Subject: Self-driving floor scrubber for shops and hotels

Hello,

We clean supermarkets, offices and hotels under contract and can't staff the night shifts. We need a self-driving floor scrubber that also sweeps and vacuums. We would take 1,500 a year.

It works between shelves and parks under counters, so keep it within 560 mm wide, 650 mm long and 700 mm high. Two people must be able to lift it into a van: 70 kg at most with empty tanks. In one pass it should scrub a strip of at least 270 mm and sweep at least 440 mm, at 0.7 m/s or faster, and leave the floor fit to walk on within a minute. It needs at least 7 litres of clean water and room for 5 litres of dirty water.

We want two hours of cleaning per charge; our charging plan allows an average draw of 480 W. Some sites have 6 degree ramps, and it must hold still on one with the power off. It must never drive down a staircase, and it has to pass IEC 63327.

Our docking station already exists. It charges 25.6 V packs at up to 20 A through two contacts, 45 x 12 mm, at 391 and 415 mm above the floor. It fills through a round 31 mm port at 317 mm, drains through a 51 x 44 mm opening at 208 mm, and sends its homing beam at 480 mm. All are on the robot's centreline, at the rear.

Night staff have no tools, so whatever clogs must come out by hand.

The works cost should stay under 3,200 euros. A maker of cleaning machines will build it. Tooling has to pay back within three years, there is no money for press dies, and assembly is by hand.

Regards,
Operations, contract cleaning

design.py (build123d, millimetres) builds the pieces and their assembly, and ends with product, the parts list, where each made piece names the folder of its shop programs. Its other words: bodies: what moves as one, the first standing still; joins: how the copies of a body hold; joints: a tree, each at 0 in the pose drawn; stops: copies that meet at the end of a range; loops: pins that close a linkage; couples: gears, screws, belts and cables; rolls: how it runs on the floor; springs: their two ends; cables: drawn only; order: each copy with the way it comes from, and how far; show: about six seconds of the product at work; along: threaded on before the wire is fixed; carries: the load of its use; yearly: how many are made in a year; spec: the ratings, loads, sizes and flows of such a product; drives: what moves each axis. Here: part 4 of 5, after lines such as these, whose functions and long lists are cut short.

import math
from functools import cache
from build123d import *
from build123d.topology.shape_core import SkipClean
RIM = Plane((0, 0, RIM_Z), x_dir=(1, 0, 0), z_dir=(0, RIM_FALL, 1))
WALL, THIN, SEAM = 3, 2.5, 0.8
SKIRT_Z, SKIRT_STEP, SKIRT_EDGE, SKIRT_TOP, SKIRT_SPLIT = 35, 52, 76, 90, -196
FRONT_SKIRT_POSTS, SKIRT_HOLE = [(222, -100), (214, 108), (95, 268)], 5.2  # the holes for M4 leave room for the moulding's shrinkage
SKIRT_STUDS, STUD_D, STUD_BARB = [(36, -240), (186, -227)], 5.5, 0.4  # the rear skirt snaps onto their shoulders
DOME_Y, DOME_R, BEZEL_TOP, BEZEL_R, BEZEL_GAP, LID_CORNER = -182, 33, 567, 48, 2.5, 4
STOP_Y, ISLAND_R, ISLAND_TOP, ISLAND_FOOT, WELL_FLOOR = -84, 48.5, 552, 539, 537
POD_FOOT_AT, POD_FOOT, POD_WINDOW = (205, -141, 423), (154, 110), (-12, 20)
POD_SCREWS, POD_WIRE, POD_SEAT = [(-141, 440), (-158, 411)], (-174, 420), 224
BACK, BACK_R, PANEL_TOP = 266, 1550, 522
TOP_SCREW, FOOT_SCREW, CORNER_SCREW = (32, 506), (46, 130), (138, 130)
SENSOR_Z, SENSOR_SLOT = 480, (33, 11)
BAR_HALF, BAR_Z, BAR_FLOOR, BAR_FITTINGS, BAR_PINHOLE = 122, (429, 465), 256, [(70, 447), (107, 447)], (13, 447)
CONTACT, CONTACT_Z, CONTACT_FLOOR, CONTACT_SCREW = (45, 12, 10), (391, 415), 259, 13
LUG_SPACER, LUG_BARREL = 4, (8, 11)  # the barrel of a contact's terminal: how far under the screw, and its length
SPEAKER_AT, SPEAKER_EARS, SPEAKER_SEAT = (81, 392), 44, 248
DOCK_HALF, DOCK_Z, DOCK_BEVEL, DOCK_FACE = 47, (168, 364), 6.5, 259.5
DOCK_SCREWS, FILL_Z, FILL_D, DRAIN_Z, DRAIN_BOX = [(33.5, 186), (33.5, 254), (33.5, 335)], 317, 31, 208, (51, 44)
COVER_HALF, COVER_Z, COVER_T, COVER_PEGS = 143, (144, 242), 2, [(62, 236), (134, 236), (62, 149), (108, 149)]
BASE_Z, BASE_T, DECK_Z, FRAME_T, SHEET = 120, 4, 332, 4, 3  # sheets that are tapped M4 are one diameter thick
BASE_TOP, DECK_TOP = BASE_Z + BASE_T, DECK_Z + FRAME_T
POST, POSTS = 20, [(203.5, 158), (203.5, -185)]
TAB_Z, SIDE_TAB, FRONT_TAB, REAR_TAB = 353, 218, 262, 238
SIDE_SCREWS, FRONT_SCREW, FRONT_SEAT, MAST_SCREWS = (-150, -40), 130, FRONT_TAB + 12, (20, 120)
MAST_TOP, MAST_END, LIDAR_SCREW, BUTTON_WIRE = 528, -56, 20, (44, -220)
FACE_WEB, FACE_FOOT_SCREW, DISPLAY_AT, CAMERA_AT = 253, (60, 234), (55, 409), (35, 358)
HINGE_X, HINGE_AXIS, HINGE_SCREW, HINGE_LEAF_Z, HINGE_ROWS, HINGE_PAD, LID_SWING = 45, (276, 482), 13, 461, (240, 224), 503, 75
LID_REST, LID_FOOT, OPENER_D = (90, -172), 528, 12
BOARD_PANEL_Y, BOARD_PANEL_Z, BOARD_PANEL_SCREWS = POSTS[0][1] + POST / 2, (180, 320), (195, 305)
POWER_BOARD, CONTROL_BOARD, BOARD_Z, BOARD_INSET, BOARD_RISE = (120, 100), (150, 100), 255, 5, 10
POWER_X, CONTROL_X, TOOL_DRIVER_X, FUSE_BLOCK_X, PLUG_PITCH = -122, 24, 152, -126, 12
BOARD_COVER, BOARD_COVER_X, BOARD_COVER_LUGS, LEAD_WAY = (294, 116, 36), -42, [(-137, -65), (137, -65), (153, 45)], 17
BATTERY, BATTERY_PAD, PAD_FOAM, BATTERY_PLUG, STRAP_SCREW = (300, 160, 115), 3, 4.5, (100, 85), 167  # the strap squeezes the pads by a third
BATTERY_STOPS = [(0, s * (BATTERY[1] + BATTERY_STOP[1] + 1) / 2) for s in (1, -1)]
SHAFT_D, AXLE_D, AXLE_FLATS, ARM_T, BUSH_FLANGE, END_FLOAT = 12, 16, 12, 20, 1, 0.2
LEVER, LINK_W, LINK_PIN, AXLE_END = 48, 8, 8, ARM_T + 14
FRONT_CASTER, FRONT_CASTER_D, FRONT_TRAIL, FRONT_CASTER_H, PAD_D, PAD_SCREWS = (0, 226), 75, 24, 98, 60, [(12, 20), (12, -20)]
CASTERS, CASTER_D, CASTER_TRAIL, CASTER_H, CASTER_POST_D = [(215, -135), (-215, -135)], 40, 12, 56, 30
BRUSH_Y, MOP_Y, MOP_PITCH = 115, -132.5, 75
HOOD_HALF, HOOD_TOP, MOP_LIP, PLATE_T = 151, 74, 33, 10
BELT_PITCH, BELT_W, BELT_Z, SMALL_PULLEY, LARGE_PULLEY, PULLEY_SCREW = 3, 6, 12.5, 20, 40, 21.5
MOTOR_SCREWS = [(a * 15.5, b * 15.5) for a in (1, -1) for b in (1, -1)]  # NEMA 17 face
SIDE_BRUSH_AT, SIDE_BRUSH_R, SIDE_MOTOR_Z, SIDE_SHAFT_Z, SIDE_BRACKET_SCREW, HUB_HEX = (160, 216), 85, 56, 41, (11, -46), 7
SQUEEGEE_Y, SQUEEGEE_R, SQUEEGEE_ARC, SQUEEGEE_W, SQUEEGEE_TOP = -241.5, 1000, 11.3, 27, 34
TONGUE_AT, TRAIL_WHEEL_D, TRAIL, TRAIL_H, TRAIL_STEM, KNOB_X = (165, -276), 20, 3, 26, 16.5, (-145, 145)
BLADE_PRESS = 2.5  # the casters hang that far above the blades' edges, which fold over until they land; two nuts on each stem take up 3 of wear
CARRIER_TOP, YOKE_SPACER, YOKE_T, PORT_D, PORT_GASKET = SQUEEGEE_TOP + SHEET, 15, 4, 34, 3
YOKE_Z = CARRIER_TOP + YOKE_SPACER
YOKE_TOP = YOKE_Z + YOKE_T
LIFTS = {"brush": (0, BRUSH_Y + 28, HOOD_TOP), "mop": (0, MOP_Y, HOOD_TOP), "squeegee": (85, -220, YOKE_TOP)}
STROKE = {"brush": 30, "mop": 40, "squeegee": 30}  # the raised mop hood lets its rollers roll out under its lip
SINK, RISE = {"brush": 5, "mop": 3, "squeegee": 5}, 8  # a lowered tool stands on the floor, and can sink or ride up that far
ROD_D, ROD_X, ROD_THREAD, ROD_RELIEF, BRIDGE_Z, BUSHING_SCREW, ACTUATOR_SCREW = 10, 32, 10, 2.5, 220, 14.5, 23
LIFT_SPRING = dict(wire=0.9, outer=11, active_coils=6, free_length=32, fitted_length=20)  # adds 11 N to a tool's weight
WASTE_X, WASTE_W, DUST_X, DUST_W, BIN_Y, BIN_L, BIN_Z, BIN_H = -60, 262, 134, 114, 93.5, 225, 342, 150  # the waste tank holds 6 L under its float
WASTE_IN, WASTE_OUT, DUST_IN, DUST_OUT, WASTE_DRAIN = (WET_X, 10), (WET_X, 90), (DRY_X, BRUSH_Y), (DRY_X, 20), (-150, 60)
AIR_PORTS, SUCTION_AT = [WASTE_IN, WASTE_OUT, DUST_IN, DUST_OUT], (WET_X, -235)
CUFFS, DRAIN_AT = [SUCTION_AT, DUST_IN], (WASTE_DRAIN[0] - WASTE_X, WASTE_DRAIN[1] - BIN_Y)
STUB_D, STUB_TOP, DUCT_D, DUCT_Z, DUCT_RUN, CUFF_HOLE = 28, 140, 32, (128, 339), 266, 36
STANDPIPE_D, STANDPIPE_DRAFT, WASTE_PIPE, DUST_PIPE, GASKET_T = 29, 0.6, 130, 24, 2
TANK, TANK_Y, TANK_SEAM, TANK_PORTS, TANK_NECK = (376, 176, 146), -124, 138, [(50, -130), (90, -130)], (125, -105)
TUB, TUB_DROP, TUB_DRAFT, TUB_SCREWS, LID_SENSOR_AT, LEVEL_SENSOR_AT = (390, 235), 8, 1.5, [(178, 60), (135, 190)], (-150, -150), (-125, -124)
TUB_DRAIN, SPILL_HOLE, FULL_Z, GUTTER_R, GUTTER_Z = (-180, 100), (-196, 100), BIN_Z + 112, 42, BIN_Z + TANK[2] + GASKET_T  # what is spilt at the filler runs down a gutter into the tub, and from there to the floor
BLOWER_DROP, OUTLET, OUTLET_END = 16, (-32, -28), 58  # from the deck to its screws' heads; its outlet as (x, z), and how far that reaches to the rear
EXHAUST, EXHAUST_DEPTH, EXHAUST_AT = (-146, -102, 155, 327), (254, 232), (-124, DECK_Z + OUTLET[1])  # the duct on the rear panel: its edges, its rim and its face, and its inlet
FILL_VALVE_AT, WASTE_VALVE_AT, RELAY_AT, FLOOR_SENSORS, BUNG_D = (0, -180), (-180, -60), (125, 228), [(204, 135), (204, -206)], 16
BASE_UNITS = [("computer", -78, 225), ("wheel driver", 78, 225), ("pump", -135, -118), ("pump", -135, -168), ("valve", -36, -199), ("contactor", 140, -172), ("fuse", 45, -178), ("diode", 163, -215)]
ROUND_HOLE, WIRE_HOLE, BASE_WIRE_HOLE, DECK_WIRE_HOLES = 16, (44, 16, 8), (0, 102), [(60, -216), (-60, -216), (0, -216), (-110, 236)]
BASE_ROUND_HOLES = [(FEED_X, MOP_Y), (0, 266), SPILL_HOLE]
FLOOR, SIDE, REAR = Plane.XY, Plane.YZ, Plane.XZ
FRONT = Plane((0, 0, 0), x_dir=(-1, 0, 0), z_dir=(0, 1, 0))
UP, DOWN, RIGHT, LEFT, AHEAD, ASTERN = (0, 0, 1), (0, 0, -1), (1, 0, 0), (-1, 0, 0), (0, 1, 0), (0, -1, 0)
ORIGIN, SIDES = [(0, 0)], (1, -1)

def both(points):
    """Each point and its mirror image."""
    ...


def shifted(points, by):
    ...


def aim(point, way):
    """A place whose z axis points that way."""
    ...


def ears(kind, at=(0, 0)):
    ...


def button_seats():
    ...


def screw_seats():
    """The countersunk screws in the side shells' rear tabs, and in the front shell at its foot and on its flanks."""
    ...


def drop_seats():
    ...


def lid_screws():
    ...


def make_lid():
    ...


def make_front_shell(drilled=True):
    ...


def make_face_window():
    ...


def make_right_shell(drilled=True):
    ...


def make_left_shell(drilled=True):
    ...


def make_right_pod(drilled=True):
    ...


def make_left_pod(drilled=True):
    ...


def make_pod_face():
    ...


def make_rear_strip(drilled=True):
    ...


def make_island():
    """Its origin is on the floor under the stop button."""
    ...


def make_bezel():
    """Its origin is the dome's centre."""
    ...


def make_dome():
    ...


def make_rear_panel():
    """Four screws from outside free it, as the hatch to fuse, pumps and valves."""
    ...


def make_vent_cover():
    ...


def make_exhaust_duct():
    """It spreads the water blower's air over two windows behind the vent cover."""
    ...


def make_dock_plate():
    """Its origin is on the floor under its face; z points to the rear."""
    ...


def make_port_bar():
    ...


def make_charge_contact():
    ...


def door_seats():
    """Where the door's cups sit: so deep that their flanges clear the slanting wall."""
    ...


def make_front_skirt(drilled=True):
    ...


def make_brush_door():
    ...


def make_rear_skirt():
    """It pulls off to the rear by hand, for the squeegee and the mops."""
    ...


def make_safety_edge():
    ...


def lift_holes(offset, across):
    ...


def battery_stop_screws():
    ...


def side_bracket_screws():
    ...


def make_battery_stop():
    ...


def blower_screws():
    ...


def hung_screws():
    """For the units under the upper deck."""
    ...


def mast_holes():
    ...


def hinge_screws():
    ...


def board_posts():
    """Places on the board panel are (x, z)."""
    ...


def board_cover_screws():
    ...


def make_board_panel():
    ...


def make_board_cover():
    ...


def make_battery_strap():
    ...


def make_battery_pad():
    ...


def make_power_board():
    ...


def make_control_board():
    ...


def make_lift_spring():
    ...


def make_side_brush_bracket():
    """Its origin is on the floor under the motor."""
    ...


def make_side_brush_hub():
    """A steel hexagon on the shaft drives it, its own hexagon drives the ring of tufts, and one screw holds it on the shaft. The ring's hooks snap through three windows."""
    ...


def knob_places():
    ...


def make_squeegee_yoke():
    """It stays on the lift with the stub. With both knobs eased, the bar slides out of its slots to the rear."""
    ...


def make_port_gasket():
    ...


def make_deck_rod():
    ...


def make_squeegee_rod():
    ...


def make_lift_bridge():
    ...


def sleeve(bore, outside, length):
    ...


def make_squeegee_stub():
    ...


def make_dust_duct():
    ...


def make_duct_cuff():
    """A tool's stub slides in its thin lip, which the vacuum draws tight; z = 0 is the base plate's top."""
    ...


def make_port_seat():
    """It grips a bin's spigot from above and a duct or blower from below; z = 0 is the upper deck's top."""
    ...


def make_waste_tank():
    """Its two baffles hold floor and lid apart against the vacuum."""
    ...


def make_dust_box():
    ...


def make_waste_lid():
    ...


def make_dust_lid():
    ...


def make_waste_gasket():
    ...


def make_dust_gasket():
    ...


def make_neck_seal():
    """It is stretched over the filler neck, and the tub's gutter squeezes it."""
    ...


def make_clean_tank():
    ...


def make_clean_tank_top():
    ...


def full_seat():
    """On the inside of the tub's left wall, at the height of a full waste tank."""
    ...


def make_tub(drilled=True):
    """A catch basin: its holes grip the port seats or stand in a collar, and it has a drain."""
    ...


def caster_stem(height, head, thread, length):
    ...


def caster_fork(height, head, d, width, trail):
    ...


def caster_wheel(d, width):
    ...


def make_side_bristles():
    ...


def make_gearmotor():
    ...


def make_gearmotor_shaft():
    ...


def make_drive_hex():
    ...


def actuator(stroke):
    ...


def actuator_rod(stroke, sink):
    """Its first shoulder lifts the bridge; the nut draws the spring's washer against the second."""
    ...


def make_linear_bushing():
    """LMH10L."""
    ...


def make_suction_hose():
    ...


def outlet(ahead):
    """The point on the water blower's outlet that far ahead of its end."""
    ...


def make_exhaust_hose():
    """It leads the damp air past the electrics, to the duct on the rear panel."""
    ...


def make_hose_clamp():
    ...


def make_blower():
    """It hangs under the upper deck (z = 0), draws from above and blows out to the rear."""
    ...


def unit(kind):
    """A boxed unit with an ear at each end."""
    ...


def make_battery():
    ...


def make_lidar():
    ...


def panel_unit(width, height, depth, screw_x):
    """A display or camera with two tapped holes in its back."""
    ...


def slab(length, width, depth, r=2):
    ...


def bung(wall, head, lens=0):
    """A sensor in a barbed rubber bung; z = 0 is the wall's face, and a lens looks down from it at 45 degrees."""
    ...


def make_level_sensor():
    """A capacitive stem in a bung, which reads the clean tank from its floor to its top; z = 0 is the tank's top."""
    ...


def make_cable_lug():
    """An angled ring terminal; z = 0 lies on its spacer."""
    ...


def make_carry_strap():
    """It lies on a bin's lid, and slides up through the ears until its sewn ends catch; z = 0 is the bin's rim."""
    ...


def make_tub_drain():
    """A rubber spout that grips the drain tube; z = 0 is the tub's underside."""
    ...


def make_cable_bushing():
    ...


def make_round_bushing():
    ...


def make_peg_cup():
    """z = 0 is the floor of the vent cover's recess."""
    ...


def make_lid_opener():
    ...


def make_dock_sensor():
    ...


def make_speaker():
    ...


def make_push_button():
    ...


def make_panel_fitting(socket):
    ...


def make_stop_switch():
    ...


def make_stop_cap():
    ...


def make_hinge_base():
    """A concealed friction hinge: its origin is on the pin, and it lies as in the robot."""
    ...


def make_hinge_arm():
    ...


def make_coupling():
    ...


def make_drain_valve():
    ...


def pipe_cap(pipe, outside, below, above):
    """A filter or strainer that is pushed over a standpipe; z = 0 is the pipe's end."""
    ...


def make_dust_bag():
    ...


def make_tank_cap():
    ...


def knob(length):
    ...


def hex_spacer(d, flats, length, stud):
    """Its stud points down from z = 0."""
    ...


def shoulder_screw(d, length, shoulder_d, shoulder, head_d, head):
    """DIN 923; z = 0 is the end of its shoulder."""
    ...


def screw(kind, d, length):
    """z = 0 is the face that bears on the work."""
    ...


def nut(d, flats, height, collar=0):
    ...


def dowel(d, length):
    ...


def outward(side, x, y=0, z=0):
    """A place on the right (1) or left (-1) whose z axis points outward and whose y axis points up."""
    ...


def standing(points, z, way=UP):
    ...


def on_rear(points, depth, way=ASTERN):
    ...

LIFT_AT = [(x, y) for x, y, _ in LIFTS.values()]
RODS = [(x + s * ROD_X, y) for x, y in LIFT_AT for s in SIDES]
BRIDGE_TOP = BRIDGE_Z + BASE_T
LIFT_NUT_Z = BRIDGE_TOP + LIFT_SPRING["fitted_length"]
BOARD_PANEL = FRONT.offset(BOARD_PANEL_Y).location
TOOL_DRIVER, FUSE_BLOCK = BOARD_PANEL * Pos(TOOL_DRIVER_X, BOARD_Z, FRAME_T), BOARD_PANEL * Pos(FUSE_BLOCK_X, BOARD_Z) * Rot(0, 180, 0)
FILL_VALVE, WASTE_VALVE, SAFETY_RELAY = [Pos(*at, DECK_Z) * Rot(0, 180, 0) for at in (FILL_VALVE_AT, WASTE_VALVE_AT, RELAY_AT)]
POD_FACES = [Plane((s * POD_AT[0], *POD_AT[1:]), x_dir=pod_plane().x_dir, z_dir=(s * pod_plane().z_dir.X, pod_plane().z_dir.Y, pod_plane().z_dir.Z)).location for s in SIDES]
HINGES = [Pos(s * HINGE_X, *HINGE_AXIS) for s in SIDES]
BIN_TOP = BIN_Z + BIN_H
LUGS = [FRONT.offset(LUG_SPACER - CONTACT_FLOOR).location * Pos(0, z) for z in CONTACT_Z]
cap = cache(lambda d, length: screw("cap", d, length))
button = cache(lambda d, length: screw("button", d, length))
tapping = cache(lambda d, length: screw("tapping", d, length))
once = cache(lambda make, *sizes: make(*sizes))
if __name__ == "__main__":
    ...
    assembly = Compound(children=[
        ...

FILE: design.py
        Pos(0, 0, YOKE_Z) * make_squeegee_yoke(),  # Squeegee yoke-1
        Pos(*SUCTION_AT, YOKE_TOP) * make_squeegee_stub(),  # Squeegee stub-1
        Pos(*SUCTION_AT, YOKE_Z - PORT_GASKET) * make_port_gasket(),  # Port gasket-1
        *[p * once(knob, 9) for p in standing(knob_places(), YOKE_TOP)],  # Knob
        *[Pos(x, y, BLADE_PRESS) * once(caster_stem, TRAIL_H, 14, 4, TRAIL_STEM) for x, y in both([TONGUE_AT])],  # Trailing stem
        *[Pos(x, y, BLADE_PRESS) * once(caster_fork, TRAIL_H, 14, TRAIL_WHEEL_D, 9, TRAIL) for x, y in both([TONGUE_AT])],  # Trailing fork
        *[outward(1, x, y - TRAIL, BLADE_PRESS + TRAIL_WHEEL_D / 2) * once(caster_wheel, TRAIL_WHEEL_D, 9) for x, y in both([TONGUE_AT])],  # Trailing wheel
        *[p * once(nut, 4, 7, 2) for p in standing(both([TONGUE_AT]), SQUEEGEE_TOP, DOWN)],  # Setting nut
        *[p * once(nut, 4, 7, 3.2, 1.8) for p in standing(both([TONGUE_AT]), CARRIER_TOP)],  # Trailing nut

        *[Pos(x, y, HOOD_TOP) * once(make_deck_rod) for x, y in RODS[:4]],  # Deck rod
        *[Pos(x, y, YOKE_TOP) * once(make_squeegee_rod) for x, y in RODS[4:]],  # Squeegee rod
        *[p * once(nut, 6, 10, 5.2) for p in standing(RODS[4:], YOKE_Z, DOWN)],  # Rod nut
        *[Pos(x, y, BASE_TOP) * once(make_linear_bushing) for x, y in RODS],  # Linear bushing
        *[p * cap(4, 10) for p in standing(lift_holes(BUSHING_SCREW, ROD_X), BASE_TOP + 6)],  # Bushing screw
        *[Pos(x, y, BASE_TOP) * once(actuator, STROKE["brush"]) for x, y in LIFT_AT[::2]],  # Actuator
        *[Pos(x, y, BASE_TOP) * once(actuator_rod, STROKE["brush"], SINK["brush"]) for x, y in LIFT_AT[::2]],  # Actuator rod
        Pos(*LIFT_AT[1], BASE_TOP) * actuator(STROKE["mop"]),  # Long actuator-1
        Pos(*LIFT_AT[1], BASE_TOP) * actuator_rod(STROKE["mop"], SINK["mop"]),  # Long actuator rod-1
        *[p * button(4, 8) for p in standing(lift_holes(ACTUATOR_SCREW, 0), BASE_TOP + 3)],  # Actuator screw
        *[Pos(x, y, BRIDGE_Z) * once(make_lift_bridge) for x, y in LIFT_AT],  # Lift bridge
        *[p * cap(5, 12) for p in standing(RODS, BRIDGE_TOP)],  # Bridge screw
        *[p * once(make_lift_spring) for p in standing(LIFT_AT, BRIDGE_TOP)],  # Lift spring
        *[p * once(sleeve, 12, 16, LIFT_SPRING["fitted_length"] - RISE) for p in standing(LIFT_AT, BRIDGE_TOP)],  # Float stop
        *[p * once(sleeve, 6.4, 18, 1.6) for p in standing(LIFT_AT, LIFT_NUT_Z)],  # Lift washer
        *[p * once(nut, 6, 10, 5.2, 1.8) for p in standing(LIFT_AT, LIFT_NUT_Z + 1.6)],  # Lift nut

        *[Pos(x, y) * once(make_side_brush_bracket) for x, y in both([SIDE_BRUSH_AT])],  # Side brush bracket
        *[p * button(4, 8) for p in standing(side_bracket_screws(), BASE_Z - SHEET, DOWN)],  # Bracket screw
        *[Pos(x, y, SIDE_MOTOR_Z) * once(make_gearmotor) for x, y in both([SIDE_BRUSH_AT])],  # Gearmotor
        *[Pos(x, y, SIDE_MOTOR_Z) * once(make_gearmotor_shaft) for x, y in both([SIDE_BRUSH_AT])],  # Gearmotor shaft
        *[p * button(3, 8) for at in both([SIDE_BRUSH_AT]) for p in standing(shifted(both([(14, 0)]), at), SIDE_MOTOR_Z - SHEET, DOWN)],  # Gearmotor screw
        *[Pos(x, y) * once(make_drive_hex) for x, y in both([SIDE_BRUSH_AT])],  # Drive hex
        *[Pos(x, y) * once(make_side_brush_hub) for x, y in both([SIDE_BRUSH_AT])],  # Side brush hub
        *[Pos(x, y) * once(make_side_bristles) for x, y in both([SIDE_BRUSH_AT])],  # Side bristles
        *[p * button(3, 8) for p in standing(both([SIDE_BRUSH_AT]), SIDE_SHAFT_Z - 3, DOWN)],  # Hub screw

        *[Pos(s * 70, 0, BASE_TOP) * once(make_battery_pad) for s in SIDES],  # Battery pad
        Pos(0, 0, BASE_TOP + BATTERY_PAD) * make_battery(),  # Battery-1
        Pos(0, 0, BASE_TOP) * make_battery_strap(),  # Battery strap-1
        *[p * button(4, 6) for p in standing(both([(STRAP_SCREW, 0)]), BASE_TOP + 2)],  # Strap screw
        *[Pos(x, y, BASE_TOP) * once(make_battery_stop) for x, y in BATTERY_STOPS],  # Battery stop
        *[p * button(4, 16) for p in standing(battery_stop_screws(), BASE_Z, DOWN)],  # Battery stop screw
        Pos(*BASE_UNITS[0][1:], BASE_TOP) * unit("computer"),  # Computer-1
        Pos(*BASE_UNITS[1][1:], BASE_TOP) * unit("wheel driver"),  # Wheel driver-1
        *[Pos(x, y, BASE_TOP) * once(unit, kind) for kind, x, y in BASE_UNITS[2:4]],  # Pump
        *[p * once(unit, "valve") for p in (Pos(*BASE_UNITS[4][1:], BASE_TOP), FILL_VALVE)],  # Valve
        Pos(*BASE_UNITS[5][1:], BASE_TOP) * unit("contactor"),  # Contactor-1
        Pos(*BASE_UNITS[6][1:], BASE_TOP) * unit("fuse"),  # Main fuse-1
        Pos(*BASE_UNITS[7][1:], BASE_TOP) * unit("diode"),  # Charge diode-1
        *[p * button(4, 8) for kind, x, y in BASE_UNITS for p in standing(ears(kind, (x, y)), BASE_TOP + 3)],  # Unit screw
        WASTE_VALVE * unit("valve"),  # Waste valve-1
        SAFETY_RELAY * unit("safety relay"),  # Safety relay-1
        *[p * button(4, 8) for p in standing(hung_screws()[:4], DECK_Z - 3, DOWN)],  # Valve screw
        *[p * button(4, 8) for p in standing(hung_screws()[4:], DECK_Z - 3, DOWN)],  # Relay screw
        *[p * once(bung, BASE_T, 3) for p in standing(both(FLOOR_SENSORS), BASE_Z, DOWN)],  # Floor sensor
        *[seat.location * once(bung, WALL, 3, 8) for seat in drop_seats()],  # Drop sensor
        BOARD_PANEL * make_board_panel(),  # Board panel-1
        *[BOARD_PANEL * Pos(x, z, FRAME_T) * button(4, 12) for x, z in both([(POSTS[0][0], z) for z in BOARD_PANEL_SCREWS])],  # Board panel screw
        *[BOARD_PANEL * Pos(*p) * once(sleeve, 3, 4.2, BOARD_RISE) for p in board_posts()],  # Standoff
        BOARD_PANEL * Pos(POWER_X, BOARD_Z, BOARD_RISE) * make_power_board(),  # Power board-1
        BOARD_PANEL * Pos(CONTROL_X, BOARD_Z, BOARD_RISE) * make_control_board(),  # Control board-1
        *[BOARD_PANEL * Pos(*p, BOARD_RISE + 1.6) * button(3, 6) for p in board_posts()],  # Board screw
        BOARD_PANEL * Pos(BOARD_COVER_X, BOARD_Z, FRAME_T) * make_board_cover(),  # Board cover-1
        *[BOARD_PANEL * Pos(*p, FRAME_T + THIN) * button(4, 8) for p in board_cover_screws()],  # Board cover screw
        TOOL_DRIVER * unit("tool driver"),  # Tool driver-1
        FUSE_BLOCK * unit("fuse block"),  # Fuse block-1
        *[p * Pos(*at, 3) * button(4, 8) for p, kind in ((TOOL_DRIVER, "tool driver"), (FUSE_BLOCK, "fuse block")) for at in ears(kind)],  # Driver screw
        *[Pos(*at) * once(make_cable_bushing) for at in [(*BASE_WIRE_HOLE, BASE_TOP)] + [(*p, DECK_TOP) for p in DECK_WIRE_HOLES]],  # Cable bushing
        *[p * once(make_round_bushing) for p in standing(BASE_ROUND_HOLES, BASE_TOP) + standing(both([BUTTON_WIRE]), MAST_TOP)],  # Round bushing

        *[p * once(make_duct_cuff) for p in standing(CUFFS, BASE_TOP) + on_rear([EXHAUST_AT], EXHAUST_DEPTH[1], AHEAD)],  # Duct cuff
        Location() * make_suction_hose(),  # Suction hose-1
        Location() * make_exhaust_hose(),  # Exhaust hose-1
        Plane(outlet(11), x_dir=RIGHT, z_dir=ASTERN).location * make_hose_clamp(),  # Hose clamp-1
        Location() * make_exhaust_duct(),  # Exhaust duct-1
        Pos(*DUST_IN, DUCT_Z[0]) * make_dust_duct(),  # Dust duct-1
        *[Pos(x, y, DECK_TOP) * once(make_port_seat) for x, y in AIR_PORTS],  # Port seat
        *[Pos(x, y, DECK_TOP) * once(make_coupling) for x, y in TANK_PORTS + [WASTE_DRAIN]],  # Coupling
        *[p * once(nut, 18, 22, 4) for p in standing(TANK_PORTS + [WASTE_DRAIN], DECK_Z, DOWN)],  # Coupling nut
        *[Pos(*at, DECK_Z) * once(make_blower) for at in (WASTE_OUT, DUST_OUT)],  # Blower
        *[p * button(4, 20) for p in standing(blower_screws(), DECK_Z - BLOWER_DROP, DOWN)],  # Blower screw
        Pos(0, TANK_Y, BIN_Z) * make_clean_tank(),  # Clean tank-1

        Pos(0, TANK_Y, BIN_Z) * make_clean_tank_top(),  # Clean tank top-1
        Pos(*TANK_NECK, BIN_Z + TANK[2] + 12) * make_tank_cap(),  # Tank cap-1
        Pos(*TANK_NECK, BIN_Z + TANK[2]) * make_neck_seal(),  # Neck seal-1
        Pos(*LEVEL_SENSOR_AT, BIN_Z + TANK[2]) * make_level_sensor(),  # Level sensor-1
        Location() * make_tub(),  # Tub-1
        *[p * button(4, 8) for p in standing(both(TUB_SCREWS), DECK_TOP + THIN)],  # Tub screw
        full_seat().location * bung(THIN, 6),  # Full sensor-1
        Pos(*TUB_DRAIN, DECK_TOP) * make_tub_drain(),  # Tub drain-1
        RIM.location * Pos(*LID_SENSOR_AT, -TUB_DROP) * slab(20, 12, 8),  # Lid switch-1
        *[Pos(x, y) * once(make_lid_opener) for x, y in both([LID_REST])],  # Lid opener
        Pos(WASTE_X, BIN_Y, BIN_Z) * make_waste_tank(),  # Waste tank-1
        *[Pos(*at, BIN_Z) * once(make_drain_valve) for at in [WASTE_DRAIN, *TANK_PORTS]],  # Drain valve
        Pos(*WASTE_IN, BIN_Z + WASTE_PIPE) * pipe_cap(WASTE_PIPE, 46, 30, 13),  # Strainer-1
        Pos(*WASTE_OUT, BIN_Z + WASTE_PIPE) * pipe_cap(WASTE_PIPE, 60, 11, 13),  # Float valve-1
        Pos(WASTE_X, BIN_Y, BIN_TOP) * make_waste_gasket(),  # Waste gasket-1
        Pos(WASTE_X, BIN_Y, BIN_TOP + GASKET_T) * make_waste_lid(),  # Waste lid-1
        Pos(DUST_X, BIN_Y, BIN_Z) * make_dust_box(),  # Dust box-1
        Pos(*DUST_IN, BIN_Z + DUST_PIPE) * make_dust_bag(),  # Dust bag-1
        Pos(*DUST_OUT, BIN_Z + DUST_PIPE) * pipe_cap(DUST_PIPE, 52, 14, 110),  # Fine filter-1
        Pos(DUST_X, BIN_Y, BIN_TOP) * make_dust_gasket(),  # Dust gasket-1
        Pos(DUST_X, BIN_Y, BIN_TOP + GASKET_T) * make_dust_lid(),  # Dust lid-1
        *[Pos(x, BIN_Y, BIN_TOP) * once(make_carry_strap) for x in (WASTE_X, DUST_X)],  # Carry strap

        Location() * make_lid(),  # Lid-1
        *[p * once(make_hinge_base) for p in HINGES],  # Hinge base
        *[p * once(make_hinge_arm) for p in HINGES],  # Hinge arm
        *[p * button(4, 8) for p in on_rear(hinge_screws(), -FACE_WEB - 3, AHEAD)],  # Hinge screw
        *[p * tapping(3.9, 13) for p in standing(lid_screws(), HINGE_PAD - 3, DOWN)],  # Lid screw
        Location() * make_front_shell(),  # Front shell-1
        Location() * make_face_window(),  # Face window-1
        *[p * button(4, 16) for p in on_rear(both([(FRONT_SCREW, TAB_Z)]), -FRONT_SEAT, AHEAD)],  # Front screw
        FRONT.offset(FACE_WEB).location * Pos(0, DISPLAY_AT[1]) * panel_unit(140, 74, 12, DISPLAY_AT[0]),  # Display-1
        FRONT.offset(FACE_WEB).location * Pos(0, CAMERA_AT[1]) * panel_unit(90, 24, 22, CAMERA_AT[0]),  # Depth camera-1
        *[p * button(4, 10) for p in on_rear(both([DISPLAY_AT, CAMERA_AT]), FRAME_T - FACE_WEB)],  # Display screw
        Location() * make_right_shell(),  # Right shell-1
        Location() * make_left_shell(),  # Left shell-1
        *[aim((s * (SIDE_TAB - FRAME_T), y, TAB_Z), (-s, 0, 0)) * tapping(3.9, 13) for s in SIDES for y in SIDE_SCREWS],  # Shell screw
        *[seat.offset(-0.3).location * once(screw, "sunk", 3, 10) for seat, _ in screw_seats()[:2]],  # Corner screw
        *[seat.offset(-0.3).location * once(screw, "sunk", 3, 10) for seat, _ in screw_seats()[2:]],  # Flank screw
        Location() * make_right_pod(),  # Right pod-1
        Location() * make_left_pod(),  # Left pod-1
        *[p * once(make_pod_face) for p in POD_FACES],  # Pod face
        *[p * Pos(POD_WINDOW[0], 0, -6) * once(dowel, POD_WINDOW[1] - 2, 6) for p in POD_FACES],  # Side sensor
        *[aim((s * POD_SEAT, y, z), (-s, 0, 0)) * tapping(2.9, 16) for s in SIDES for y, z in POD_SCREWS],  # Pod screw
        Location() * make_front_skirt(),  # Front skirt-1
        Location() * make_safety_edge(),  # Safety edge-1
        Location() * make_brush_door(),  # Brush door-1
        Location() * make_rear_skirt(),  # Rear skirt-1
        *[p * button(4, 8) for p in standing(both(FRONT_SKIRT_POSTS), BASE_Z - THIN, DOWN)],  # Skirt screw
        *[p * once(hex_spacer, 4, 7, BASE_Z - SKIRT_TOP, 5) for p in standing(both(SKIRT_STUDS), BASE_Z, DOWN)],  # Skirt spacer
        *[p * once(shoulder_screw, 4, 5, STUD_D, WALL + 0.15, 8.5, 2.4) for p in standing(both(SKIRT_STUDS), SKIRT_TOP, DOWN)],  # Skirt stud

        Location() * make_rear_strip(),  # Rear strip-1
        *[seat.location * once(make_push_button) for seat in button_seats()],  # Push button
        *[p * once(nut, 12, 14, 2.5) for p in [seat.location * Pos(0, 0, -WALL - 2.5) for seat in button_seats()] + on_rear(BAR_FITTINGS, BAR_FLOOR - 2, AHEAD)],  # Panel nut
        Pos(0, STOP_Y) * make_island(),  # Island-1
        Pos(0, STOP_Y, WELL_FLOOR) * make_stop_switch(),  # Stop switch-1
        Pos(0, STOP_Y, WELL_FLOOR) * make_stop_cap(),  # Stop cap-1
        aim((0, STOP_Y, WELL_FLOOR - THIN), DOWN) * nut(16, 19, 3),  # Stop nut-1
        Pos(0, DOME_Y, BEZEL_TOP) * make_bezel(),  # Bezel-1
        Pos(0, DOME_Y, BEZEL_TOP) * make_dome(),  # Dome-1
        Pos(0, DOME_Y, MAST_TOP) * make_lidar(),  # Lidar-1
        *[p * button(4, 10) for p in standing(both([(LIDAR_SCREW, DOME_Y)]), MAST_TOP - FRAME_T, DOWN)],  # Lidar screw
        *[p * tapping(3.9, 13) for p in standing(mast_holes(), MAST_TOP - FRAME_T, DOWN)],  # Top screw

        Location() * make_rear_panel(),  # Rear panel-1
        *[p * button(4, 20) for p in on_rear(both([TOP_SCREW]), 258)],  # Panel top screw
        *[p * button(4, 16) for p in on_rear(both([FOOT_SCREW]), 263)],  # Panel foot screw
        Location() * make_vent_cover(),  # Vent cover-1
        *[aim((x, x * x / (2 * BACK_R) + COVER_T - BACK, z), ASTERN) * once(make_peg_cup) for x, z in both(COVER_PEGS)],  # Peg cup
        *[aim(seat, RIGHT) * once(make_peg_cup) for seat in door_seats()],  # Peg cup
        REAR.offset(DOCK_FACE).location * make_dock_plate(),  # Dock plate-1
        *[p * once(screw, "countersunk", 3, 10) for p in on_rear(both(DOCK_SCREWS), DOCK_FACE - 0.6)],  # Dock screw
        Location() * make_port_bar(),  # Port bar-1
        on_rear(BAR_FITTINGS, BAR_FLOOR)[0] * make_panel_fitting(False),  # Power switch-1
        on_rear(BAR_FITTINGS, BAR_FLOOR)[1] * make_panel_fitting(True),  # Charge socket-1
        *[REAR.offset(CONTACT_FLOOR).location * Pos(0, z) * once(make_charge_contact) for z in CONTACT_Z],  # Charge contact
        *[p * button(4, 8) for p in on_rear(both([(CONTACT_SCREW, z) for z in CONTACT_Z]), CONTACT_FLOOR - THIN, AHEAD)],  # Contact screw
        *[p * Pos(0, 0, -LUG_SPACER) * once(sleeve, 4.3, 8, LUG_SPACER) for p in LUGS],  # Lug spacer
        *[p * once(make_cable_lug) for p in LUGS],  # Cable lug
        *[p * Pos(0, 0, 1) * button(4, 10) for p in LUGS],  # Lug screw
        REAR.offset(252).location * Pos(0, SENSOR_Z) * make_dock_sensor(),  # Dock sensor-1
        *[REAR.offset(SPEAKER_SEAT).location * Pos(*p) * once(make_speaker) for p in both([SPEAKER_AT])],  # Speaker
        *[p * tapping(2.9, 9.5) for at in both([SPEAKER_AT]) for p in on_rear(shifted(both([(SPEAKER_EARS, 0)]), at), SPEAKER_SEAT - 2, AHEAD)],  # Speaker screw
    ])


# ---- The product
def c(name, *numbers):
    """Copies of a piece by their numbers; the first if none is given."""
    return [f"{name}-{k}" for k in numbers or (1,)]


def each(name, last, first=1):
    return c(name, *range(first, last + 1))


def ones(*names):
    return [f"{name}-1" for name in names]


def bought(name, finish=None, grams=None, material=None, threads=(), **more):
    words = {"bought": name, "finish": finish, "grams": grams, "material": material, "threads": list(threads), **more}
    return {key: value for key, value in words.items() if value}


def thread(male, d, pitch, start, end, at=(0, 0)):
    return {"male": male, "d": d, "pitch": pitch, "from": [*at, start], "to": [*at, end]}


def put(copies, way=None, travel=40):
    return {"put": copies, **({"from": list(way), "travel": travel} if way else {})}


def group(name, steps, way, travel=60):
    return [{"group": name, "steps": steps}, put([f"@{name}"], way, travel)]


def hinge(name, on, at, axis, **more):
    return {"name": name, "type": "hinge", "on": on, "moves": name, "at": list(at), "axis": list(axis), **more}


SHELL, TRIM, FRAME, BRIGHT = "#26272d plastic", "#34353c plastic", "black paint", "stainless steel"
HUB_MOTOR = "6.5 inch brushless hub servo motor 24 V 150 W, with spring-applied brake 8 N m, bearings, lip seal, Hall sensors and 1024-line encoder"
TOOL_MOTOR = "brushless motor 42BLS100 24 V 95 W 3000 rpm 0.3 N m, with Hall sensors"
GEARMOTOR = "geared DC motor 37 mm 24 V 10 W, 30:1, 150 rpm"
ACTUATOR, LONG_ACTUATOR = [f"self-locking linear actuator 24 V 200 N, {STROKE[tool]} stroke, 10 mm/s, with two limit switches" for tool in ("brush", "mop")]
LIFT_ROD_END = [thread(True, 6, 1, LIFT_NUT_Z - BASE_TOP, LIFT_NUT_Z - BASE_TOP + 10)]
LARGE_CASTER, CASTER, TRAILING = "swivel castor 75 mm, rubber tyre, M10 stem, 70 kg", "swivel castor 40 mm, polyurethane, M8 stem, 60 kg", "swivel castor 20 mm, stainless, M4 stem"
STOP, HINGE = "emergency stop switch 16 mm, latching, two closed contacts, 24 V 3 A", "concealed torque hinge 3 N m, with end stop"
# Fasteners are A2 stainless. Machine screws and guide rods are set with medium threadlocker, and the channel's plugs with sealant.
STAINLESS = {
    "ISO7380 M6x16": ["Post screw"], "ISO7380 M5x20": ["Hood screw"], "ISO7380 M4x40": ["Blade bolt"], "ISO7380 M4x20": ["Blower screw", "Panel top screw"],
    "ISO7380 M4x16": ["Front screw", "Panel foot screw", "Battery stop screw"], "ISO7380 M4x12": ["Rail screw", "Board panel screw", "Block screw"], "ISO7380 M4x10": ["Display screw", "Lidar screw", "Lug screw"], "ISO7380 M4x6": ["Strap screw"],
    "ISO7380 M4x8": ["Mast screw", "Face bracket screw", "Carrier screw", "Actuator screw", "Bracket screw", "Unit screw", "Valve screw", "Relay screw", "Board cover screw", "Driver screw", "Tub screw", "Hinge screw", "Skirt screw", "Contact screw"],
    "ISO7380 M3x25": ["Cover screw"], "ISO7380 M3x16": ["Motor screw"], "ISO7380 M3x8": ["Gearmotor screw", "Hub screw"], "ISO7380 M3x6": ["Board screw"], "ISO10642 M3x10": ["Corner screw", "Flank screw"],
    "ISO4762 M8x16": ["Caster screw"], "ISO4762 M6x16": ["Pad screw"], "ISO4762 M5x12": ["Bridge screw"], "ISO4762 M4x10": ["Bushing screw"], "ISO4762 M4x8": ["Seat screw"],
    "TAPPING 3.9x13": ["Lid screw", "Shell screw", "Top screw"], "TAPPING 2.9x16": ["Pod screw"], "TAPPING 2.9x9.5": ["Speaker screw"],
    "ISO4026 M6x6": ["Channel plug"], "ISO4026 M3x4": ["Pinion set screw", "Pulley set screw"],
    "ISO4035 M16x1.5": ["Axle nut"], "ISO4035 M4": ["Setting nut"], "ISO4032 M6": ["Rod nut", "Link nut"], "ISO7040 M6": ["Lift nut"], "ISO10511 M4": ["Blade nut", "Trailing nut"], "DIN6799 10": ["Shaft clip"], "DIN6799 6": ["Spindle clip"],
    "ISO2338 6x24": ["Gear pin"], "ISO2338 6x16": ["Idler pin"], "ISO2338 5x16": ["Plate pin"],
}
STANDARD = {"INSERT M5x6": ["Knob insert"], "STANDOFF M3x10": ["Standoff"]}
MADE = [
    ("PC-ABS", "#8a898c paint", ["Lid", "Right pod", "Left pod"]), ("PC-ABS", "#0c0c0e plastic", ["Rear strip"]), ("PC-ABS", "#48474b plastic", ["Island", "Bezel"]),
    ("ABS", SHELL, ["Front shell", "Right shell", "Left shell", "Vent cover", "Dock plate", "Gear cover", "Belt cover"]), ("ABS V0", SHELL, ["Rear panel", "Board cover"]),
    ("ABS V0", "#8f8f94 paint", ["Port bar"]), ("ABS", "#55565c plastic", ["Tub", "Dust box", "Dust lid", "Exhaust duct"]),
    ("PC", "#1b2f8a plastic", ["Dome"]), ("PC", "#101014 plastic", ["Face window", "Pod face"]),
    ("ABS", TRIM, ["Front skirt", "Rear skirt", "Brush door"]), ("acetal (POM)", TRIM, ["Side brush hub"]), ("PP-GF30", "#7f848b plastic", ["Waste tank", "Waste lid"]), ("PP", "#cfe2ee plastic", ["Clean tank", "Clean tank top"]),
    ("PA6-GF30", "black plastic", ["Squeegee body", "Roller dog", "Roller gear"]), ("acetal (POM)", "white plastic", ["Idle nose", "Idler gear", "Spring seat", "Brush pulley", "Torque link"]), ("PA6", "#e6dfc8 plastic", ["Compound gear"]),
    ("rubber EPDM", "black rubber", ["Duct cuff", "Port seat"]), ("rubber NR", "#b5382e rubber", ["Rear blade", "Front blade", "End seal"]), ("foam", "black foam", ["Battery pad", "Waste gasket", "Dust gasket", "Port gasket", "Neck seal"]),
    ("structural steel S355", FRAME, ["Base plate", "Upper deck", "Mast", "Face bracket", "Axle carrier", "Battery strap", "Side brush bracket", "Squeegee carrier", "Lift bridge", "Torque lever"]),
    ("stainless steel 304", BRIGHT, ["Rear band", "Front band"]), ("stainless steel 303", BRIGHT, ["Cross shaft", "Drive spindle", "Idle spindle"]), ("hardened shaft steel", "chrome", ["Deck rod", "Squeegee rod"]),
    ("stainless steel 304", BRIGHT, ["Wheel spring", "Lift spring"]), ("aluminium 5052-H32", "aluminium", ["Board panel", "Squeegee yoke"]),
    ("aluminium 6061-T6", "aluminium", ["Post", "Rear rail", "Shell block", "Battery stop", "Caster post", "Caster pad", "Wheel arm", "Mop drive plate", "Mop idle plate", "Brush drive plate", "Brush idle plate"]),
    ("aluminium 6063-T6", "aluminium", ["Mop hood", "Brush hood", "Roller core", "Brush stub", "Squeegee stub"]), ("PVC", "grey plastic", ["Dust duct"]),
    ("brass C360", "brass", ["Motor pinion"]), ("brass C360", "nickel", ["Charge contact"]), ("FR4", "green", ["Power board", "Control board"]),
]
ROD_END = [thread(True, 6, 1, -ROD_RELIEF, -ROD_THREAD)]
THREADS = {"Deck rod": ROD_END, "Squeegee rod": ROD_END, **{f"{tool.title()} hood": [thread(False, 6, 1, HOOD_TOP, HOOD_TOP - 12, p) for p in both([(ROD_X, LIFTS[tool][1] - y)])] for tool, y in (("mop", MOP_Y), ("brush", BRUSH_Y))}}
PIECES = {
    **{name: {"folder": name.lower().replace(" ", "_"), "material": material, "finish": finish, "threads": THREADS.get(name, [])} for material, finish, names in MADE for name in names},
    **{name: {"bought": size} for size, names in STANDARD.items() for name in names},
    **{name: bought(size, BRIGHT, material="stainless steel 304") for size, names in STAINLESS.items() for name in names},
    **{f"Bearing {ring} ring": bought("BEARING 608", BRIGHT, material="stainless steel 420") for ring in ("outer", "inner")},  # sealed on both sides
    "Dock screw": bought("countersunk screw for plastics 3 x 10", BRIGHT, 0.5, "stainless steel 304", [thread(True, 3, -1.3, -1.5, -10)]),
    "Link screw": bought("shoulder screw DIN 923 M6 x 8", BRIGHT, 8, "stainless steel 304", [thread(True, 6, 1, 0, -9)]), "Skirt stud": bought("shoulder screw DIN 923 M4 x 3", BRIGHT, 2, "stainless steel 304", [thread(True, 4, 0.7, 0, -5)]),
    "Skirt spacer": bought("hexagon spacer M4 x 30, male and female", BRIGHT, 9, "stainless steel 303", [thread(True, 4, 0.7, 0, -5), thread(False, 4, 0.7, BASE_Z - SKIRT_TOP, BASE_Z - SKIRT_TOP - 8)]),
    "Yoke spacer": bought("hexagon spacer M5 x 15, male and female", BRIGHT, 6, "stainless steel 303", [thread(True, 5, 0.8, 0, -8), thread(False, 5, 0.8, YOKE_SPACER, YOKE_SPACER - 8)]),
    "Hub stator": bought(HUB_MOTOR, "steel", 1800, threads=[thread(True, AXLE_D, 1.5, -ARM_T - 2, -AXLE_END)]), "Hub rotor": bought(HUB_MOTOR, "aluminium", 1150), "Tyre": bought(HUB_MOTOR, "black rubber", 320, "rubber"),
    "Pivot bush": bought("flanged polymer plain bush 12 x 14 x 9", "#d9c56a plastic", 1, "acetal (POM)"), "Travel stop": bought("rubber buffer sleeve 12 x 15 x 22", "black rubber", 2, "rubber NR"),
    "Axle bush": bought("flanged polymer plain bush 16 x 18 x 9", "#d9c56a plastic", 1, "acetal (POM)"), "Gear bush": bought("wrapped bronze plain bush 6 x 8 x 6, PTFE-lined", "bronze", 1, "bronze"),
    "Drive hex": bought("hexagon adapter 12 x 7 for a D shaft of 6", BRIGHT, 5, "stainless steel 303"),
    "Rear flap": bought("rubber sealing strip 2 x 16 with a bulb of 4, 300 long", "black rubber", 15, "rubber EPDM"), "Front flap": bought("rubber sealing strip 2 x 16 with a bulb of 4, 210 long", "black rubber", 11, "rubber EPDM"),
    "Front caster stem": bought(LARGE_CASTER, "zinc steel", 110, threads=[thread(True, 10, 1.5, FRONT_CASTER_H, FRONT_CASTER_H + 16)]), "Front caster fork": bought(LARGE_CASTER, "zinc steel", 150), "Front caster wheel": bought(LARGE_CASTER, "grey rubber", 95),
    "Caster stem": bought(CASTER, "zinc steel", 50, threads=[thread(True, 8, 1.25, CASTER_H, CASTER_H + 14)]), "Caster fork": bought(CASTER, "zinc steel", 70), "Caster wheel": bought(CASTER, "grey rubber", 25),
    "Trailing stem": bought(TRAILING, BRIGHT, 4, threads=[thread(True, 4, 0.7, TRAIL_H, TRAIL_H + TRAIL_STEM)]), "Trailing fork": bought(TRAILING, BRIGHT, 4), "Trailing wheel": bought(TRAILING, "grey rubber", 4),
    "Motor pulley": bought("timing pulley HTD 20-3M-6, bore 5", "aluminium", 9, "aluminium 6061-T6", [{"male": False, "d": 3, "pitch": 0.5, "from": [0, 6, PULLEY_SCREW], "to": [0, 2.5, PULLEY_SCREW]}]),
    "Tool motor": bought(TOOL_MOTOR, "black paint", 640, threads=[thread(False, 3, 0.5, 0, -7.5, p) for p in MOTOR_SCREWS]), "Tool rotor": bought(TOOL_MOTOR, "steel", 160),
    "Gearmotor": bought(GEARMOTOR, "zinc steel", 210, threads=[thread(False, 3, 0.5, 0, 7, p) for p in both([(14, 0)])]),
    "Gearmotor shaft": bought(GEARMOTOR, "steel", 10, threads=[thread(False, 3, 0.5, SIDE_SHAFT_Z - SIDE_MOTOR_Z, SIDE_SHAFT_Z - SIDE_MOTOR_Z + 9)]),
    "Actuator": bought(ACTUATOR, "dark grey paint", 190), "Actuator rod": bought(ACTUATOR, BRIGHT, 45, threads=LIFT_ROD_END),
    "Long actuator": bought(LONG_ACTUATOR, "dark grey paint", 200), "Long actuator rod": bought(LONG_ACTUATOR, BRIGHT, 55, threads=LIFT_ROD_END),
    "Linear bushing": bought("flanged linear ball bushing LMH10L", "steel", 85), "Lip seal": bought("shaft lip seal 8 x 15 x 3", "black rubber", 1, "rubber NBR"),
    "Belt": bought("toothed belt HTD 219-3M-6", "black rubber", 5, "rubber CR"), "Hose barb": bought("hose barb M5 with seal, for tube 6 x 4", "nickel", 4, threads=[thread(True, 5, 0.8, 0, -5)]),
    "Mop sleeve": bought("microfibre roller sleeve 32 x 68 x 300", "#d8dde3 felt", 90, "felt"), "Bristle sleeve": bought("tufted nylon brush sleeve 32 x 68 x 294", "#2b6cb0 plastic", 120, "PA6"),
    "Side bristles": bought("tufted nylon ring brush 170, with three snap hooks", "black plastic", 25, "PA6"), "Knob": bought("star knob M5 x 9", "black plastic", 7, threads=[thread(True, 5, 0.8, 0, -9)]),
    "Deck knob": bought("star knob M5 x 18", "black plastic", 8, threads=[thread(True, 5, 0.8, 0, -18)]), "Carry strap": bought("webbing strap 20 x 1.2, its ends folded and sewn", "black fabric", 9, "fabric"),
    "Battery": bought("LiFePO4 battery 25.6 V 37.5 Ah, with protection board, thermistors, CAN and a service outlet fused at 10 A", "#24508f plastic", 9000),
    "Computer": bought("navigation computer 12 V 15 W, with inertial unit, Wi-Fi and 4G", "black paint", 480), "Wheel driver": bought("two-channel hub servo driver 24 V 2 x 15 A, CAN, with brake outputs and an enable input", "blue paint", 380),
    "Tool driver": bought("two-channel brushless driver 24 V 2 x 10 A, CAN", "blue paint", 300), "Pump": bought("diaphragm pump 24 V 12 W, to 2 L/min, with push-in ports", "#d5d7da plastic", 260),
    "Valve": bought("solenoid water valve 24 V 3 W, normally shut, with push-in ports", "#e0e0d8 plastic", 80), "Contactor": bought("DC contactor 80 A, coil 24 V 4 W, with pre-charge, mirror contact and booted studs", "black plastic", 190),
    "Waste valve": bought("solenoid pinch valve 24 V 8 W, normally shut, for tube 8", "#e0e0d8 plastic", 150),
    "Safety relay": bought("two-channel safety relay 24 V for a stop switch and an 8k2 safety edge, with monitored reset", "#e8b62c plastic", 140),
    "Fuse block": bought("fuse block 24 V 60 A with minus bus and five keyed outlets", "black plastic", 140), "Cable bushing": bought("oval grommet for a hole of 44 x 16", "black rubber", 3, "rubber EPDM"),
    "Round bushing": bought("grommet for a hole of 16", "black rubber", 1, "rubber EPDM"), "Peg cup": bought("grille cup for a peg of 4 and a hole of 7", "black rubber", 0.3, "rubber EPDM"),
    "Lid opener": bought("push-to-open plunger 15 N, 12 stroke, 1.5 to trip, with barbed body and a screw tip of 4 travel", "grey plastic", 6),
    "Lift washer": bought("large washer ISO 7093, 6.4 x 18 x 1.6", BRIGHT, material="stainless steel 304"), "Float stop": bought("spacer 12 x 16 x 12", "white plastic", material="PA6"),  # the spring centres it
    "Charge diode": bought("ideal diode module 60 V 40 A, with two booted studs", "black plastic", 45), "Cable lug": bought("angled ring terminal M4 for 6 mm2", "tin", material="copper"),
    "Lug spacer": bought("brass spacer 4.3 x 8 x 4", "brass", material="brass C360"),
    "Main fuse": bought("MIDI fuse 50 A in holder, with booted studs", "black plastic", 35), "Side sensor": bought("infrared range sensor 5 V, analogue to 3 V, self-adhesive", "black plastic", 4),
    "Floor sensor": bought("time-of-flight range sensor 5 V, 100 Hz, RS-485 with its own address, in a barbed rubber bung", "black rubber", 6, "rubber EPDM"),
    "Drop sensor": bought("time-of-flight range sensor 5 V, 100 Hz, RS-485 with its own address, angled, in a barbed rubber bung", "black rubber", 6, "rubber EPDM"),
    "Full sensor": bought("capacitive level switch 5 V, in a barbed rubber bung", "black rubber", 5, "rubber EPDM"), "Tub drain": bought("sleeve grommet for a hole of 13 and a tube of 8", "black rubber", 2, "rubber EPDM"),
    "Level sensor": bought("capacitive level probe 5 V with pulse output, stem 8 x 140, in a barbed rubber bung", "black rubber", 15, "rubber EPDM"), "Lid switch": bought("reflective proximity switch 5 V, self-adhesive", "black plastic", 3),
    "Dock sensor": bought("infrared docking receiver 5 V", "#0c0c0e plastic", 6), "Safety edge": bought("self-adhesive safety edge 16 x 4, with 8k2 end resistor", "black rubber", 60, "rubber EPDM"),
    "Suction hose": bought("spiral suction hose 29 bore, 420 long", "grey plastic", 80, "PVC"), "Exhaust hose": bought("spiral suction hose 29 bore, 275 long", "grey plastic", 52, "PVC"),
    "Hose clamp": bought("worm-drive hose clamp 25-40", BRIGHT, 14, "stainless steel 304"), "Drain valve": bought("barbed check valve cartridge 8, which the coupling's pin opens", "white plastic", 1, "acetal (POM)"),
    "Coupling": bought("bulkhead tank coupling with O-ring, 12 socket, push-in port", "white plastic", 7, "acetal (POM)", [thread(True, 18, 1, 0, -10)]),
    "Coupling nut": bought("bulkhead nut M18 x 1", "white plastic", 1, "acetal (POM)", [thread(False, 18, 1, 0, 4)]),
    "Blower": bought("brushless bypass blower 24 V 300 W 15 kPa, with driver and rubber mounts", "#3a3d42 plastic", 720),
    "Tank cap": bought("rubber plug 50, with an overflow vent of 8", "blue rubber", 20, "rubber EPDM"), "Strainer": bought("strainer basket 46", "#e8b62c plastic", 14, "PP"), "Float valve": bought("float shut-off with filter 60", "#e8b62c plastic", 30, "PP"),
    "Dust bag": bought("nonwoven dust bag 2 L with collar", "white fabric", 25, "fabric"), "Fine filter": bought("pleated filter cartridge H11, 52 x 124", "white plastic", 45, "PP"),
    "Hinge base": bought(HINGE, "zinc steel", 26), "Hinge arm": bought(HINGE, "zinc steel", 22),
    "Display": bought("face display 5.5 inch 12 V 3 W", "black plastic", 170, threads=[thread(False, 4, 0.7, 0, 7, p) for p in both([(DISPLAY_AT[0], 0)])]),
    "Depth camera": bought("depth camera 5 V 3 W, USB", "aluminium", 75, threads=[thread(False, 4, 0.7, 0, 7, p) for p in both([(CAMERA_AT[0], 0)])]),
    "Lidar": bought("hemispherical lidar 12 V 6 W", "black plastic", 240, threads=[thread(False, 4, 0.7, 0, 8, p) for p in both([(LIDAR_SCREW, 0)])]),
    "Push button": bought("domed push button 12 mm, 24 V 2 A", BRIGHT, 7, threads=[thread(True, 12, 0.75, 0, -9)]), "Panel nut": bought("panel nut M12 x 0.75", "nickel", 1, threads=[thread(False, 12, 0.75, 0, 2.5)]),
    "Power switch": bought("latching push switch 12 mm, 36 V 2 A", "chrome", 12, threads=[thread(True, 12, 0.75, 0, -10)]), "Charge socket": bought("panel socket 12 mm for a hand charger, 30 V 5 A", "chrome", 12, threads=[thread(True, 12, 0.75, 0, -10)]),
    "Stop switch": bought(STOP, "#d8201a plastic", 16, threads=[thread(True, 16, 1, 0, -13)]), "Stop cap": bought(STOP, "#f0281e plastic", 6), "Stop nut": bought("panel nut M16 x 1", "nickel", 3, threads=[thread(False, 16, 1, 0, 3)]),
    "Speaker": bought("oval loudspeaker 8 ohm 3 W", "black plastic", 55),
}

HANDS = ("right", "left")
CASTER_NAMES, TRAILING_NAMES = ("right caster", "left caster"), ("right trailing caster", "left trailing caster")
LIFT_DRIVES = {"brush": ["Actuator-1", "Actuator rod-1"], "mop": ["Long actuator-1", "Long actuator rod-1"], "squeegee": ["Actuator-2", "Actuator rod-2"]}


def lifted(k):
    """What rides on a tool's guide rods."""
    return [*c("Bridge screw", 2 * k - 1, 2 * k), f"Lift bridge-{k}", f"Float stop-{k}"]


def roller(k):
    return [*[f"{name}-{k}" for name in ("Drive spindle", "Roller dog", "Roller core", "Idle nose", "Idle spindle")], *c("Spindle clip", k, k + 3, k + 6), *c("Bearing inner ring", k, k + 3)]


BODIES = {
    "frame": ["Base plate-1"],
    **{f"{hand} arm": [*[f"{name}-{k}" for name in ("Wheel arm", "Spring seat", "Seat screw")], *c("Pivot bush", 2 * k - 1, 2 * k), *c("Axle bush", 2 * k - 1, 2 * k)] for k, hand in enumerate(HANDS, 1)},
    **{f"{hand} stator": [*[f"{name}-{k}" for name in ("Hub stator", "Torque lever", "Axle nut")], f"Link screw-{2 * k}", f"Link nut-{2 * k}"] for k, hand in enumerate(HANDS, 1)},
    **{f"{hand} link": c("Torque link", k) for k, hand in enumerate(HANDS, 1)},
    **{f"{hand} wheel": [f"Hub rotor-{k}", f"Tyre-{k}"] for k, hand in enumerate(HANDS, 1)},
    **{f"{hand} side brush": [f"{name}-{k}" for name in ("Gearmotor shaft", "Drive hex", "Side brush hub", "Side bristles", "Hub screw")] for k, hand in enumerate(HANDS, 1)},
    "front caster": ones("Front caster fork"), "front caster wheel": ones("Front caster wheel"),
    **{name: c("Caster fork", k) for k, name in enumerate(CASTER_NAMES, 1)}, **{f"{name} wheel": c("Caster wheel", k) for k, name in enumerate(CASTER_NAMES, 1)},
    **{name: c("Trailing fork", k) for k, name in enumerate(TRAILING_NAMES, 1)}, **{f"{name} wheel": c("Trailing wheel", k) for k, name in enumerate(TRAILING_NAMES, 1)},
    **{f"{tool} lift": [LIFT_DRIVES[tool][1], *[f"{name}-{k}" for name in ("Lift spring", "Lift washer", "Lift nut")]] for k, tool in enumerate(LIFTS, 1)},
    "brush float": [*ones("Brush hood", "Brush stub", "Brush drive plate", "Brush idle plate", "Belt cover", "Belt", "Rear flap", "Front flap"), *lifted(1), *c("Deck rod", 1, 2), *c("Hood screw", 3, 4), *c("Bearing outer ring", 3, 6),
                   "Deck knob-2", "Plate pin-2", "Lip seal-3", "Tool motor-2", *each("Motor screw", 8, 5), *c("Cover screw", 4, 5)],
    "mop float": [*ones("Mop hood", "Hose barb", "Mop drive plate", "Mop idle plate", "Gear cover", "Gear pin", "Idler pin", "Tool motor", "Deck knob", "Plate pin"), *lifted(2), *c("Deck rod", 3, 4), *each("Hood screw", 2), *each("Channel plug", 2),
                 *c("Bearing outer ring", 1, 2, 4, 5), *each("Lip seal", 2), *each("Motor screw", 4), *each("Cover screw", 3)],
    "squeegee float": [*ones("Squeegee carrier", "Squeegee body", "Squeegee yoke", "Squeegee stub", "Port gasket", "Rear blade", "Front blade", "Rear band", "Front band"), *lifted(3), *each("Blade bolt", 6), *each("Blade nut", 6),
                      *[copy for name in ("Squeegee rod", "Rod nut", "Knob", "Knob insert", "Yoke spacer", "End seal", "Trailing stem", "Setting nut", "Trailing nut") for copy in each(name, 2)]],
    "front mop": [*roller(1), "Mop sleeve-1", "Roller gear-1"], "rear mop": [*roller(2), "Mop sleeve-2", "Roller gear-2"], "brush": [*roller(3), "Bristle sleeve-1", "Brush pulley-1"],
    "compound gear": ["Compound gear-1", *c("Gear bush", 1, 2)], "idler": ["Idler gear-1", "Gear bush-3"], "mop rotor": ones("Tool rotor", "Motor pinion", "Pinion set screw"), "brush rotor": ["Tool rotor-2", "Motor pulley-1", "Pulley set screw-1"],
    "lid": ["Lid-1", *each("Hinge arm", 2), *each("Lid screw", 8)], "stop button": ["Stop cap-1"],
}
